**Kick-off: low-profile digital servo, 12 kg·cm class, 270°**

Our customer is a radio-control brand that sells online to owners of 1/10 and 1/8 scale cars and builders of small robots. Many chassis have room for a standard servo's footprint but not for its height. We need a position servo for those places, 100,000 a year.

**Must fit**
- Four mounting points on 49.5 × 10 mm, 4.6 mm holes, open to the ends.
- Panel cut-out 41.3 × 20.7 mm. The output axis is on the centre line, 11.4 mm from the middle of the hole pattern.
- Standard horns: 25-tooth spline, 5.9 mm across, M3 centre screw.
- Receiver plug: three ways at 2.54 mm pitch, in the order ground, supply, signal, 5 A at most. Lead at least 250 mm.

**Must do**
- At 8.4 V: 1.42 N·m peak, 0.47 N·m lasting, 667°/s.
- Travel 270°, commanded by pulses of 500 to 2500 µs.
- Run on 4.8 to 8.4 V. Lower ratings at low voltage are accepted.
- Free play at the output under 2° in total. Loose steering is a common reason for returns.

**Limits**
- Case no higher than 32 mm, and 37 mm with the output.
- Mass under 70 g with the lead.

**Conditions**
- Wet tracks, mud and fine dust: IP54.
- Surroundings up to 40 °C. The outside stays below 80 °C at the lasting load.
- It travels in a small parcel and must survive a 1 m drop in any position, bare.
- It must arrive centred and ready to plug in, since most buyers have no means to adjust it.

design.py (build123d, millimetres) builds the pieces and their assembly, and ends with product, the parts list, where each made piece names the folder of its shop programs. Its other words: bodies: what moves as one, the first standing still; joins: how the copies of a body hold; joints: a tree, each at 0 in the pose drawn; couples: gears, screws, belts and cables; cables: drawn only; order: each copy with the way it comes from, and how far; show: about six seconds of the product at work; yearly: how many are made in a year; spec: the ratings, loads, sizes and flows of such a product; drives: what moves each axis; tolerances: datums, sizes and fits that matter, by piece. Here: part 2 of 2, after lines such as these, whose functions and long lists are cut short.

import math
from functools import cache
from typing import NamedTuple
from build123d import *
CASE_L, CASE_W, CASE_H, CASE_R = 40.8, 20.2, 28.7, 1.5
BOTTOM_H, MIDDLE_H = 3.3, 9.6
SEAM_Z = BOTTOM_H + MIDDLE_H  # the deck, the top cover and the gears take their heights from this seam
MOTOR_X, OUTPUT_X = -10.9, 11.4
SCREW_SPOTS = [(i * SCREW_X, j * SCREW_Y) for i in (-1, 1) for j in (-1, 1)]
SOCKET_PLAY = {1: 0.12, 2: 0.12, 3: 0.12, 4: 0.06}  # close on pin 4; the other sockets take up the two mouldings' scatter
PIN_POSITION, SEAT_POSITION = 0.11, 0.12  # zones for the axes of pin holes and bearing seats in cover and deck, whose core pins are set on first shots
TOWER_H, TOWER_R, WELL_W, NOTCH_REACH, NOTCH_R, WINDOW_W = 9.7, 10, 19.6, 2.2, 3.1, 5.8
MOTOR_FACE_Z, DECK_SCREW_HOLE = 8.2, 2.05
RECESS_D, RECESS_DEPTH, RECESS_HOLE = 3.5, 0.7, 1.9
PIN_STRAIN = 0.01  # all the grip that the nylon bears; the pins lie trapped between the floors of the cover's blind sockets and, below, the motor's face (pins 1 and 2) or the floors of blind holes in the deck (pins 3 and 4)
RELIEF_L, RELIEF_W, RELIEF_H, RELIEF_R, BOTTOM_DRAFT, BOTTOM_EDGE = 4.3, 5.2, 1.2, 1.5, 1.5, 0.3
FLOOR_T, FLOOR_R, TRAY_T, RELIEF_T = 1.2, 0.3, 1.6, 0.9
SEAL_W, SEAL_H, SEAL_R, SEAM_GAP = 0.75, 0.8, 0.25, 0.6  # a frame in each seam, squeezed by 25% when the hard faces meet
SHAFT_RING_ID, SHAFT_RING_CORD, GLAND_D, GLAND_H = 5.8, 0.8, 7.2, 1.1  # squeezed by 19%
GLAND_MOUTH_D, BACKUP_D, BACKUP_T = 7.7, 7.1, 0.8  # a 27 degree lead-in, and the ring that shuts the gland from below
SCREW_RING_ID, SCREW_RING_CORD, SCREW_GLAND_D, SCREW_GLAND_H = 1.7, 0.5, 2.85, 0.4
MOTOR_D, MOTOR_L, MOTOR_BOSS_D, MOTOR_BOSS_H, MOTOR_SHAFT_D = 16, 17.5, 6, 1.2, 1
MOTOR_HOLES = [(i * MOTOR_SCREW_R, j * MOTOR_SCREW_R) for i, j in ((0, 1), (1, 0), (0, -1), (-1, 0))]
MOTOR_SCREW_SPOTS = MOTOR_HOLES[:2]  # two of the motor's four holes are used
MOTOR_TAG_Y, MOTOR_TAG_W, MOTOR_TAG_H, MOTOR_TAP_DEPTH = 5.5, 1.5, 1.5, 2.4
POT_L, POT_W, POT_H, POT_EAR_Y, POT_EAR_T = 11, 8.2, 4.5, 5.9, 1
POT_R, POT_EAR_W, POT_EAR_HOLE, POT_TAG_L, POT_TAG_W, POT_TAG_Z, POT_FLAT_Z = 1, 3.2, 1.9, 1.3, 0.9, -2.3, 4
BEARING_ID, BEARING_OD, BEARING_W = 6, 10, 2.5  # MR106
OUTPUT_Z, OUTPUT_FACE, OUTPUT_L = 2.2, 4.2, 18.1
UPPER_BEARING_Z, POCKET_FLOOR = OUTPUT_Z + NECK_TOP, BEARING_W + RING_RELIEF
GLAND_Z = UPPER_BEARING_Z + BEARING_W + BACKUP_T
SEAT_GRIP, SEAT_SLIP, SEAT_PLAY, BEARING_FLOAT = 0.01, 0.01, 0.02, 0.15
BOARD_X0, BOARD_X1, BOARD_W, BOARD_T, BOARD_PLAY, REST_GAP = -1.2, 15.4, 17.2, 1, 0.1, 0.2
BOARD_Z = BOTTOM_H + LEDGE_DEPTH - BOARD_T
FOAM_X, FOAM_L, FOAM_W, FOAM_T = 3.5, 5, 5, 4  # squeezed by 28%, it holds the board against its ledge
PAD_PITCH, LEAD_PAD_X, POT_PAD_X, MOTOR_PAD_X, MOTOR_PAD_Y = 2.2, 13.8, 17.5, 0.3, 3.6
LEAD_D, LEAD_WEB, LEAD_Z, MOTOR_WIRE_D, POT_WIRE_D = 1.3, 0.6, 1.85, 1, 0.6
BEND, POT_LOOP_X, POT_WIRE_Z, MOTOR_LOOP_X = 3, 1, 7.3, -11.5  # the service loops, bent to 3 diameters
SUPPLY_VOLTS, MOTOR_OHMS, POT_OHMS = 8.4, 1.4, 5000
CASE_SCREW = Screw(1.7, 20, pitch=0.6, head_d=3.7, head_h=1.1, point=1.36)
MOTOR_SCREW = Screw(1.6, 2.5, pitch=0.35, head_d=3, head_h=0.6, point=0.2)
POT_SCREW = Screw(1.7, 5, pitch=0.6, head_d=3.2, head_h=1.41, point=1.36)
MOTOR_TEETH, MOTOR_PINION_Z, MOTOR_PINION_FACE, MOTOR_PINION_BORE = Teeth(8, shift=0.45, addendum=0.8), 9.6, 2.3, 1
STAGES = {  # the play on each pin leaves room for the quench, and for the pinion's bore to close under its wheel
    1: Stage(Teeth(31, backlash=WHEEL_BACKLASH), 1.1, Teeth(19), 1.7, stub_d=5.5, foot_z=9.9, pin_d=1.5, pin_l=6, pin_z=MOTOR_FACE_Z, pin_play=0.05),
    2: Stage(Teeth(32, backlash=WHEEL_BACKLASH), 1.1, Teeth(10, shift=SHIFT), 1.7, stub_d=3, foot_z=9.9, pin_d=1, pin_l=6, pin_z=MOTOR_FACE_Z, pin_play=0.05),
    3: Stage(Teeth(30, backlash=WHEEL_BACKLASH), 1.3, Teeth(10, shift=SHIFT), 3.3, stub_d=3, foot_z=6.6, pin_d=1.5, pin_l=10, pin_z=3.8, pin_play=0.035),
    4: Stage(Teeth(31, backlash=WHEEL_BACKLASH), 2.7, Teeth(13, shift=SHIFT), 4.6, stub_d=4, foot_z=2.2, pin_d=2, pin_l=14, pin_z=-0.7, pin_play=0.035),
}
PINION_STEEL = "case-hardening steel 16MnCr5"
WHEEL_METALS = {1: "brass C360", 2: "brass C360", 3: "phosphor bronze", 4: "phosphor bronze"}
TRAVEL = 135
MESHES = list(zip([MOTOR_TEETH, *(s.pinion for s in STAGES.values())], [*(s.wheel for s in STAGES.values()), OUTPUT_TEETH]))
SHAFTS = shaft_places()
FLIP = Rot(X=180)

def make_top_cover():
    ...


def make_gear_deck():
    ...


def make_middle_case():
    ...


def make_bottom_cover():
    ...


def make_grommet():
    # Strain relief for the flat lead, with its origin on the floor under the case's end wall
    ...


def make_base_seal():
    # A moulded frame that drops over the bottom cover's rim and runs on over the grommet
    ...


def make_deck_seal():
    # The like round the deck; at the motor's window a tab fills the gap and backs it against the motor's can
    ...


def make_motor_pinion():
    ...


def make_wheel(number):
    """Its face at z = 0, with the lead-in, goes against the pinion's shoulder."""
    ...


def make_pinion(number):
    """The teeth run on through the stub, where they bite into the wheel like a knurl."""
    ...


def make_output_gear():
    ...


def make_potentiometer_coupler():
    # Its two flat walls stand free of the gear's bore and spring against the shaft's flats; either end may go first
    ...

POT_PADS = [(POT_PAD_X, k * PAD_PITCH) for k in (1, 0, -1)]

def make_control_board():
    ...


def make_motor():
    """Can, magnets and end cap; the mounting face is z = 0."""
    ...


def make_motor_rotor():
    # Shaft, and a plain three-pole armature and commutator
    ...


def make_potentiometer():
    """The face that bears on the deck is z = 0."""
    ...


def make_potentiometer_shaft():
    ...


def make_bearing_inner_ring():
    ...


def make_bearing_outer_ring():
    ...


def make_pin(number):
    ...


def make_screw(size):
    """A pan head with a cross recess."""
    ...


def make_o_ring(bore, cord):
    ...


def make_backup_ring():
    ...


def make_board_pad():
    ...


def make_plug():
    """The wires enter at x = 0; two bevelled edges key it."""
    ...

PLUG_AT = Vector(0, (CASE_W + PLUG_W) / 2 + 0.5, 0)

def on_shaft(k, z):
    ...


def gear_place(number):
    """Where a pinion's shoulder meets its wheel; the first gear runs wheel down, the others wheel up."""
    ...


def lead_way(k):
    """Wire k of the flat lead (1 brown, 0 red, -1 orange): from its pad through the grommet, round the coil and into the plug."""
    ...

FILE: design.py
def motor_wire_way(side):
    """From the board's underside, below the cradle and the motor, and back in a loop to a tag: 24 long."""
    r, low, tag_z = BEND * MOTOR_WIRE_D, FLOOR_T + MOTOR_WIRE_D / 2 + 0.2, SEAM_Z + MOTOR_FACE_Z - MOTOR_L - MOTOR_TAG_H + MOTOR_WIRE_D / 2
    inner = MOTOR_WIRE_D / 2 + 0.05
    return [((MOTOR_PAD_X, side * MOTOR_PAD_Y, BOARD_Z), (-0.5, 0, -0.87)), ((MOTOR_PAD_X - 3.2, side * (MOTOR_PAD_Y - 0.7), low), (-1, -side * 0.4, 0)),
            ((MOTOR_LOOP_X, side * inner, low), (-1, 0, 0)), ((MOTOR_LOOP_X - r, side * (inner + r), low), (0, side, 0)),
            ((MOTOR_LOOP_X, side * (inner + 2 * r), tag_z), (1, 0, 0)), ((MOTOR_X + MOTOR_TAG_W / 2, side * (MOTOR_TAG_Y + inner), tag_z), (1, -side * 0.7, 0))]


def pot_wire_way(x, y):
    """From the board's tongue, along under the potentiometer, and back in a loop to its tag: 28 long, so that the board comes right out of the case."""
    r, board_top, tag_z = BEND * POT_WIRE_D, BOARD_Z + BOARD_T, SEAM_Z + POT_TAG_Z
    return [((x, y, board_top), (0, 0, 1)), ((x - (POT_WIRE_Z - board_top), y, POT_WIRE_Z), (-1, 0, 0)), ((OUTPUT_X - POT_L / 2, y, POT_WIRE_Z), (-1, 0, 0)),
            ((POT_LOOP_X, y, tag_z - 2 * r), (-1, 0, 0)), ((POT_LOOP_X - r, y, tag_z - r), (0, 0, 1)), ((POT_LOOP_X, y, tag_z), (1, 0, 0)),
            ((OUTPUT_X - POT_L / 2 - POT_TAG_L, y, tag_z), (1, 0, 0))]


if __name__ == "__main__":
    inner, outer = make_bearing_inner_ring(), make_bearing_outer_ring()
    case_screw, motor_screw, pot_screw = make_screw(CASE_SCREW), make_screw(MOTOR_SCREW), make_screw(POT_SCREW)
    screw_ring = make_o_ring(SCREW_RING_ID, SCREW_RING_CORD)
    assembly = Compound(children=[
        Pos(0, 0, 0) * make_bottom_cover(),  # Bottom cover-1
        Pos(0, 0, BOTTOM_H) * make_middle_case(),  # Middle case-1
        Pos(0, 0, SEAM_Z) * make_gear_deck(),  # Gear deck-1
        Pos(0, 0, SEAM_Z) * make_top_cover(),  # Top cover-1
        Pos(MOTOR_X, 0, SEAM_Z + MOTOR_FACE_Z) * make_motor(),  # Motor-1
        on_shaft(0, MOTOR_FACE_Z) * make_motor_rotor(),  # Motor rotor-1
        on_shaft(0, MOTOR_PINION_Z) * make_motor_pinion(),  # Motor pinion-1
        *[Pos(MOTOR_X + x, y, SEAM_Z + TOWER_H - RECESS_DEPTH) * motor_screw for x, y in MOTOR_SCREW_SPOTS],  # Motor screw
        on_shaft(1, STAGES[1].pin_z) * make_pin(1),  # First pin-1
        gear_place(1) * make_wheel(1),  # First wheel-1
        gear_place(1) * make_pinion(1),  # First pinion-1
        on_shaft(2, STAGES[2].pin_z) * make_pin(2),  # Second pin-1
        gear_place(2) * make_wheel(2),  # Second wheel-1
        gear_place(2) * make_pinion(2),  # Second pinion-1
        on_shaft(3, STAGES[3].pin_z) * make_pin(3),  # Third pin-1
        gear_place(3) * make_wheel(3),  # Third wheel-1
        gear_place(3) * make_pinion(3),  # Third pinion-1
        on_shaft(4, STAGES[4].pin_z) * make_pin(4),  # Fourth pin-1
        gear_place(4) * make_wheel(4),  # Fourth wheel-1
        gear_place(4) * make_pinion(4),  # Fourth pinion-1
        on_shaft(5, OUTPUT_Z) * make_output_gear(),  # Output gear-1
        *[on_shaft(5, z) * inner for z in (OUTPUT_Z, UPPER_BEARING_Z)],  # Bearing inner ring
        *[on_shaft(5, z) * outer for z in (OUTPUT_Z, UPPER_BEARING_Z)],  # Bearing outer ring
        on_shaft(5, GLAND_Z - BACKUP_T) * make_backup_ring(),  # Back-up ring-1
        on_shaft(5, GLAND_Z + SHAFT_RING_CORD / 2) * make_o_ring(SHAFT_RING_ID, SHAFT_RING_CORD),  # Shaft seal-1
        on_shaft(5, 0) * make_potentiometer(),  # Potentiometer-1
        on_shaft(5, 0) * make_potentiometer_shaft(),  # Potentiometer shaft-1
        on_shaft(5, OUTPUT_Z + POCKET_FLOOR) * make_potentiometer_coupler(),  # Potentiometer coupler-1
        *[Pos(OUTPUT_X, side * POT_EAR_Y, SEAM_Z - POT_H) * FLIP * pot_screw for side in (-1, 1)],  # Potentiometer screw
        Pos(0, 0, BOARD_Z) * make_control_board(),  # Control board-1
        Pos(FOAM_X, 0, (FLOOR_T + BOARD_Z - FOAM_T) / 2) * make_board_pad(),  # Board pad-1
        Pos(CASE_L / 2, 0, 0) * make_grommet(),  # Grommet-1
        Pos(0, 0, BOTTOM_H - SEAM_GAP / 2) * make_base_seal(),  # Base seal-1
        Pos(0, 0, SEAM_Z + SEAM_GAP / 2) * make_deck_seal(),  # Deck seal-1
        *[Pos(x, y, RELIEF_H + SCREW_GLAND_H / 2) * screw_ring for x, y in SCREW_SPOTS],  # Screw seal
        *[Pos(x, y, RELIEF_H) * FLIP * case_screw for x, y in SCREW_SPOTS],  # Case screw
        Pos(PLUG_AT) * Rot(Z=180) * make_plug(),  # Plug-1
    ])

ORDINALS = {1: "First", 2: "Second", 3: "Third", 4: "Fourth"}
MOTOR_NAME = f"brushed DC motor 16 x 17.5 with knurled shaft, 8.4 V, 32000 rpm, {MOTOR_OHMS} ohm, stall 14 mN m"
POT_NAME = "rotary potentiometer 5 kohm, 300 degrees of track, without end stops"
BEARING_NAME = "ball bearing MR106 6 x 10 x 2.5"
BLACK_NYLON = {"material": "PA6-GF30", "finish": "#222222 plastic"}
SOFT_SILICONE = {"material": "silicone", "finish": "black rubber"}  # 40 Shore A


def screw_thread(screw, tapping=False):
    return [{"male": True, "d": screw.d, "pitch": -screw.pitch if tapping else screw.pitch, "from": [0, 0, 0], "to": [0, 0, -screw.length]}]


def shaft_joint(name, k):
    return {"name": name, "type": "hinge", "on": "case", "moves": name, "at": [SHAFTS[k].X, SHAFTS[k].Y, SEAM_Z + TOWER_H], "axis": [0, 0, 1]}


def copies(name, count):
    return [f"{name}-{k + 1}" for k in range(count)]


def placed(k, d, z):
    """A pin hole or bearing seat on shaft k, with the zone for its axis."""
    return {"at": [SHAFTS[k].X, SHAFTS[k].Y, z], "d": d, "position": PIN_POSITION if k in STAGES else SEAT_POSITION}


def wire(d, colour, way):
    return {"d": d, "finish": f"{colour} plastic", "through": [["case", list(point), list(heading)] for point, heading in way]}


def from_above(*names, travel=25):
    return {"put": list(names), "from": [0, 0, 1], "travel": travel}


def from_below(*names, travel=25):
    return {"put": list(names), "from": [0, 0, -1], "travel": travel}


SHAFT_NAMES = ["rotor", *(f"gear {n}" for n in STAGES), "output"]
PINIONS = ["Motor pinion-1", *(f"{o} pinion-1" for o in ORDINALS.values())]
WHEELS = [*(f"{o} wheel-1" for o in ORDINALS.values()), "Output gear-1"]
PINS = [f"{o} pin-1" for o in ORDINALS.values()]

product = {
    "name": "Low-profile digital servo",
    "yearly": 100000,
    "pieces": {
        "Top cover": {"folder": "top_cover", **BLACK_NYLON},
        "Gear deck": {"folder": "gear_deck", **BLACK_NYLON},
        "Bottom cover": {"folder": "bottom_cover", **BLACK_NYLON},
        "Middle case": {"folder": "middle_case", "material": "aluminium 6063-T6", "finish": "#a3121f anodised aluminium"},
        "Grommet": {"folder": "grommet", "material": "rubber NBR", "finish": "black rubber"},
        "Control board": {"folder": "control_board", "material": "FR4", "finish": "green plastic"},
        "Motor pinion": {"folder": "motor_pinion", "material": "brass C360", "finish": "brass"},
        **{f"{o} wheel": {"folder": f"wheel_{n}", "material": WHEEL_METALS[n], "finish": "bronze" if "bronze" in WHEEL_METALS[n] else "brass"} for n, o in ORDINALS.items()},
        **{f"{o} pinion": {"folder": f"pinion_{n}", "material": PINION_STEEL, "finish": "steel"} for n, o in ORDINALS.items()},
        "Output gear": {"folder": "output_gear", "material": "stainless steel 420", "finish": "stainless steel"},
        "Potentiometer coupler": {"folder": "potentiometer_coupler", "material": "acetal (POM)", "finish": "white plastic"},
        "Deck seal": {"folder": "deck_seal", **SOFT_SILICONE},
        "Base seal": {"folder": "base_seal", **SOFT_SILICONE},
        **{f"{o} pin": {"bought": f"hardened dowel pin ISO 8734 {STAGES[n].pin_d} x {STAGES[n].pin_l}, 60 HRC", "material": "bearing steel 100Cr6", "finish": "steel"}
           for n, o in ORDINALS.items()},
        "Motor": {"bought": MOTOR_NAME, "material": "steel", "finish": "zinc steel", "grams": 13,
                  "threads": [{"male": False, "d": MOTOR_SCREW.d, "pitch": MOTOR_SCREW.pitch, "from": [x, y, 0], "to": [x, y, -MOTOR_TAP_DEPTH]} for x, y in MOTOR_HOLES]},
        "Motor rotor": {"bought": MOTOR_NAME, "material": "steel", "finish": "steel", "grams": 5},
        "Potentiometer": {"bought": POT_NAME, "material": "PBT-GF30", "finish": "dark grey plastic", "grams": 1.5},
        "Potentiometer shaft": {"bought": POT_NAME, "material": "brass", "finish": "brass", "grams": 0.6},
        "Bearing inner ring": {"bought": BEARING_NAME, "material": "bearing steel 100Cr6", "finish": "steel", "grams": 0.17},
        "Bearing outer ring": {"bought": BEARING_NAME, "material": "bearing steel 100Cr6", "finish": "steel", "grams": 0.38},
        "Case screw": {"bought": "low pan head tapping screw 1.7 x 20, cross recess", "material": "steel", "finish": "blackened steel", "threads": screw_thread(CASE_SCREW, tapping=True)},
        "Motor screw": {"bought": "precision pan head screw M1.6 x 2.5, cross recess, with locking patch", "material": "steel", "finish": "blackened steel", "threads": screw_thread(MOTOR_SCREW)},
        "Potentiometer screw": {"bought": f"TAPPING {POT_SCREW.d}x{POT_SCREW.length}"},
        "Shaft seal": {"bought": f"ORING {SHAFT_RING_ID}x{SHAFT_RING_CORD}"},
        "Screw seal": {"bought": f"ORING {SCREW_RING_ID}x{SCREW_RING_CORD}"},
        "Plug": {"bought": "JR servo plug, three ways, heavy gold contacts, 8.4 V 5 A", "material": "PA6", "finish": "black plastic", "grams": 0.6},
        "Back-up ring": {"bought": f"PTFE back-up ring {BEARING_ID} x {BACKUP_D} x {BACKUP_T}", "material": "PTFE", "finish": "white plastic"},
        "Board pad": {"bought": f"self-adhesive silicone foam pad {FOAM_L} x {FOAM_W} x {FOAM_T}", "material": "foam", "finish": "dark grey foam"},
    },
    "bodies": {
        "case": ["Middle case-1"],
        "rotor": ["Motor rotor-1", "Motor pinion-1"],
        **{f"gear {n}": [f"{o} wheel-1", f"{o} pinion-1"] for n, o in ORDINALS.items()},
        "output": ["Output gear-1", "Potentiometer coupler-1", "Potentiometer shaft-1", "Bearing outer ring-1", "Bearing inner ring-2", "Back-up ring-1"],
    },
    "joins": [
        ["Motor pinion-1", "Motor rotor-1", "press"],
        *[[f"{o} wheel-1", f"{o} pinion-1", "press"] for o in ORDINALS.values()],
        *[[pin, "Gear deck-1", "press"] for pin in PINS],
        ["Bearing outer ring-1", "Output gear-1", "press"],
        ["Potentiometer coupler-1", "Output gear-1", "press"],
        ["Potentiometer shaft-1", "Potentiometer coupler-1", "press"],
        ["Board pad-1", "Bottom cover-1", "glue"],
    ],
    "joints": [{**shaft_joint("output", 5), "range": [-TRAVEL, TRAVEL]}, *[shaft_joint(SHAFT_NAMES[k], k) for k in range(5)]],
    "couples": [{"follows": SHAFT_NAMES[k], "drive": SHAFT_NAMES[k + 1], "ratio": -wheel.count / pinion.count, "between": [PINIONS[k], WHEELS[k]]}
                for k, (pinion, wheel) in reversed(list(enumerate(MESHES)))],
    # The bridge shorts the winding between its 20 kHz pulses, so the current is smooth: holding 0.47 N m takes 1.3 A, which is 2.4 W in the motor and warms the case by 31 K.
    # The controller sets the range, ramps each move at 667 degrees a second at most, and lowers the current when its sum of I2t or its own temperature sensor says that the motor is hot.
    "drives": [{"joint": "output", "by": ["Motor-1", "Motor rotor-1"], "rated": 0.47, "peak": 1.42, "speed": 667, "brake": False}],
    # VBAT, 4.8 to 8.4 V, 4.6 A at most, in stall and in reversals: from the receiver by the 5 A plug and the red and brown wires (22 AWG) to J1; it feeds the bridge, its drivers and U2.
    # 3.3 V, 10 mA: from the regulator U2; it feeds the controller U1 and the potentiometer.
    # Motor: driven and braked by the H-bridge Q1 to Q4, whose gate drivers U3 and U4 keep the dead time, from J2 by the red and the black wire.
    # Motor current: from the shunts R2 and R3 to the comparator and analogue input PA7 of U1.
    # Potentiometer: by three wires to J3; its wiper goes to the analogue input PA3 of U1. R8 pulls an open wiper out of range, which stops the drive.
    # Command: pulses of 500 to 2500 microseconds, by the orange wire to J1 and through R1 to PA6 of U1. There is no holding brake and no stop button.
    "cables": [
        *[wire(LEAD_D, colour, lead_way(k)) for k, colour in ((1, "#5a3220"), (0, "#d0201a"), (-1, "#f08a1e"))],
        *[wire(MOTOR_WIRE_D, colour, motor_wire_way(side)) for side, colour in ((1, "red"), (-1, "black"))],
        *[wire(POT_WIRE_D, colour, pot_wire_way(*pad)) for pad, colour in zip(POT_PADS, ("black", "white", "red"))],
    ],
    "order": [
        {"group": "motor", "steps": [{"put": ["Motor-1", "Motor rotor-1"]}, from_above("Motor pinion-1", travel=5)]},
        *[{"group": f"gear {n}", "steps": [{"put": [f"{o} pinion-1"]}, (from_below if n == 1 else from_above)(f"{o} wheel-1", travel=5)]} for n, o in ORDINALS.items()],
        {"group": "output", "steps": [{"put": ["Output gear-1"]}, from_below("Potentiometer coupler-1", travel=8), from_below("Bearing inner ring-1", "Bearing outer ring-1", travel=5)]},
        {"put": ["Gear deck-1"]},
        from_below("@motor"),
        from_above(*copies("Motor screw", 2)),
        # The potentiometer comes with its wires on, and is turned to its centre before the output gear goes over its flats
        from_below("Potentiometer-1", "Potentiometer shaft-1"),
        from_below(*copies("Potentiometer screw", 2)),
        from_above(*PINS),
        from_above("@output"),
        # Pins, bores, teeth, bearings and the shaft's O-ring get 0.3 g of synthetic PTFE gear grease, NLGI 2, as they go on
        *[from_above(f"@gear {n}") for n in (4, 3, 1, 2)],
        from_above("Bearing inner ring-2", "Bearing outer ring-2"),
        from_above("Back-up ring-1"),
        from_above("Shaft seal-1"),
        from_above("Deck seal-1"),
        from_above("Top cover-1"),
        from_below("Middle case-1"),
        # All wires are soldered with the board outside the case; their loops fold in as it goes onto its ledge
        from_below("Control board-1"),
        # The lead is threaded through grommet and seal before it is soldered, and is drawn back as the cover closes
        {"group": "base", "steps": [{"put": ["Bottom cover-1"]}, from_above("Grommet-1", travel=6), from_above("Base seal-1", "Board pad-1", travel=6),
                                    from_below(*copies("Screw seal", 4), travel=4)]},
        from_below("@base"),
        from_below(*copies("Case screw", 4)),
        from_above("Plug-1"),
    ],
    "show": [{"move": {"output": 90}, "seconds": 1.2}, {"move": {"output": -TRAVEL}, "seconds": 1.8}, {"move": {"output": TRAVEL}, "seconds": 2}, {"move": {"output": 0}, "seconds": 1}],
    "tolerances": {
        "Gear deck": {"features": [*[placed(n, s.pin_d * (1 - PIN_STRAIN), (s.pin_z + s.foot_z) / 2) for n, s in STAGES.items()],
                                   placed(5, BEARING_ID - SEAT_PLAY, OUTPUT_Z + BEARING_W / 2)]},
        "Top cover": {"features": [*[placed(n, s.pin_d + SOCKET_PLAY[n], s.pin_z + s.pin_l) for n, s in STAGES.items()],
                                   placed(5, BEARING_OD + SEAT_PLAY, UPPER_BEARING_Z + BEARING_W / 2)]},
    },
    "spec": {
        "grams": 60,  # with the lead, whose wires weigh about 4 g
        "volts": SUPPLY_VOLTS,
        "mates": [["Output gear-1", "M3"]],
        "loads": [{"joint": "output", "newton_metres": 1.42}],
    },
}
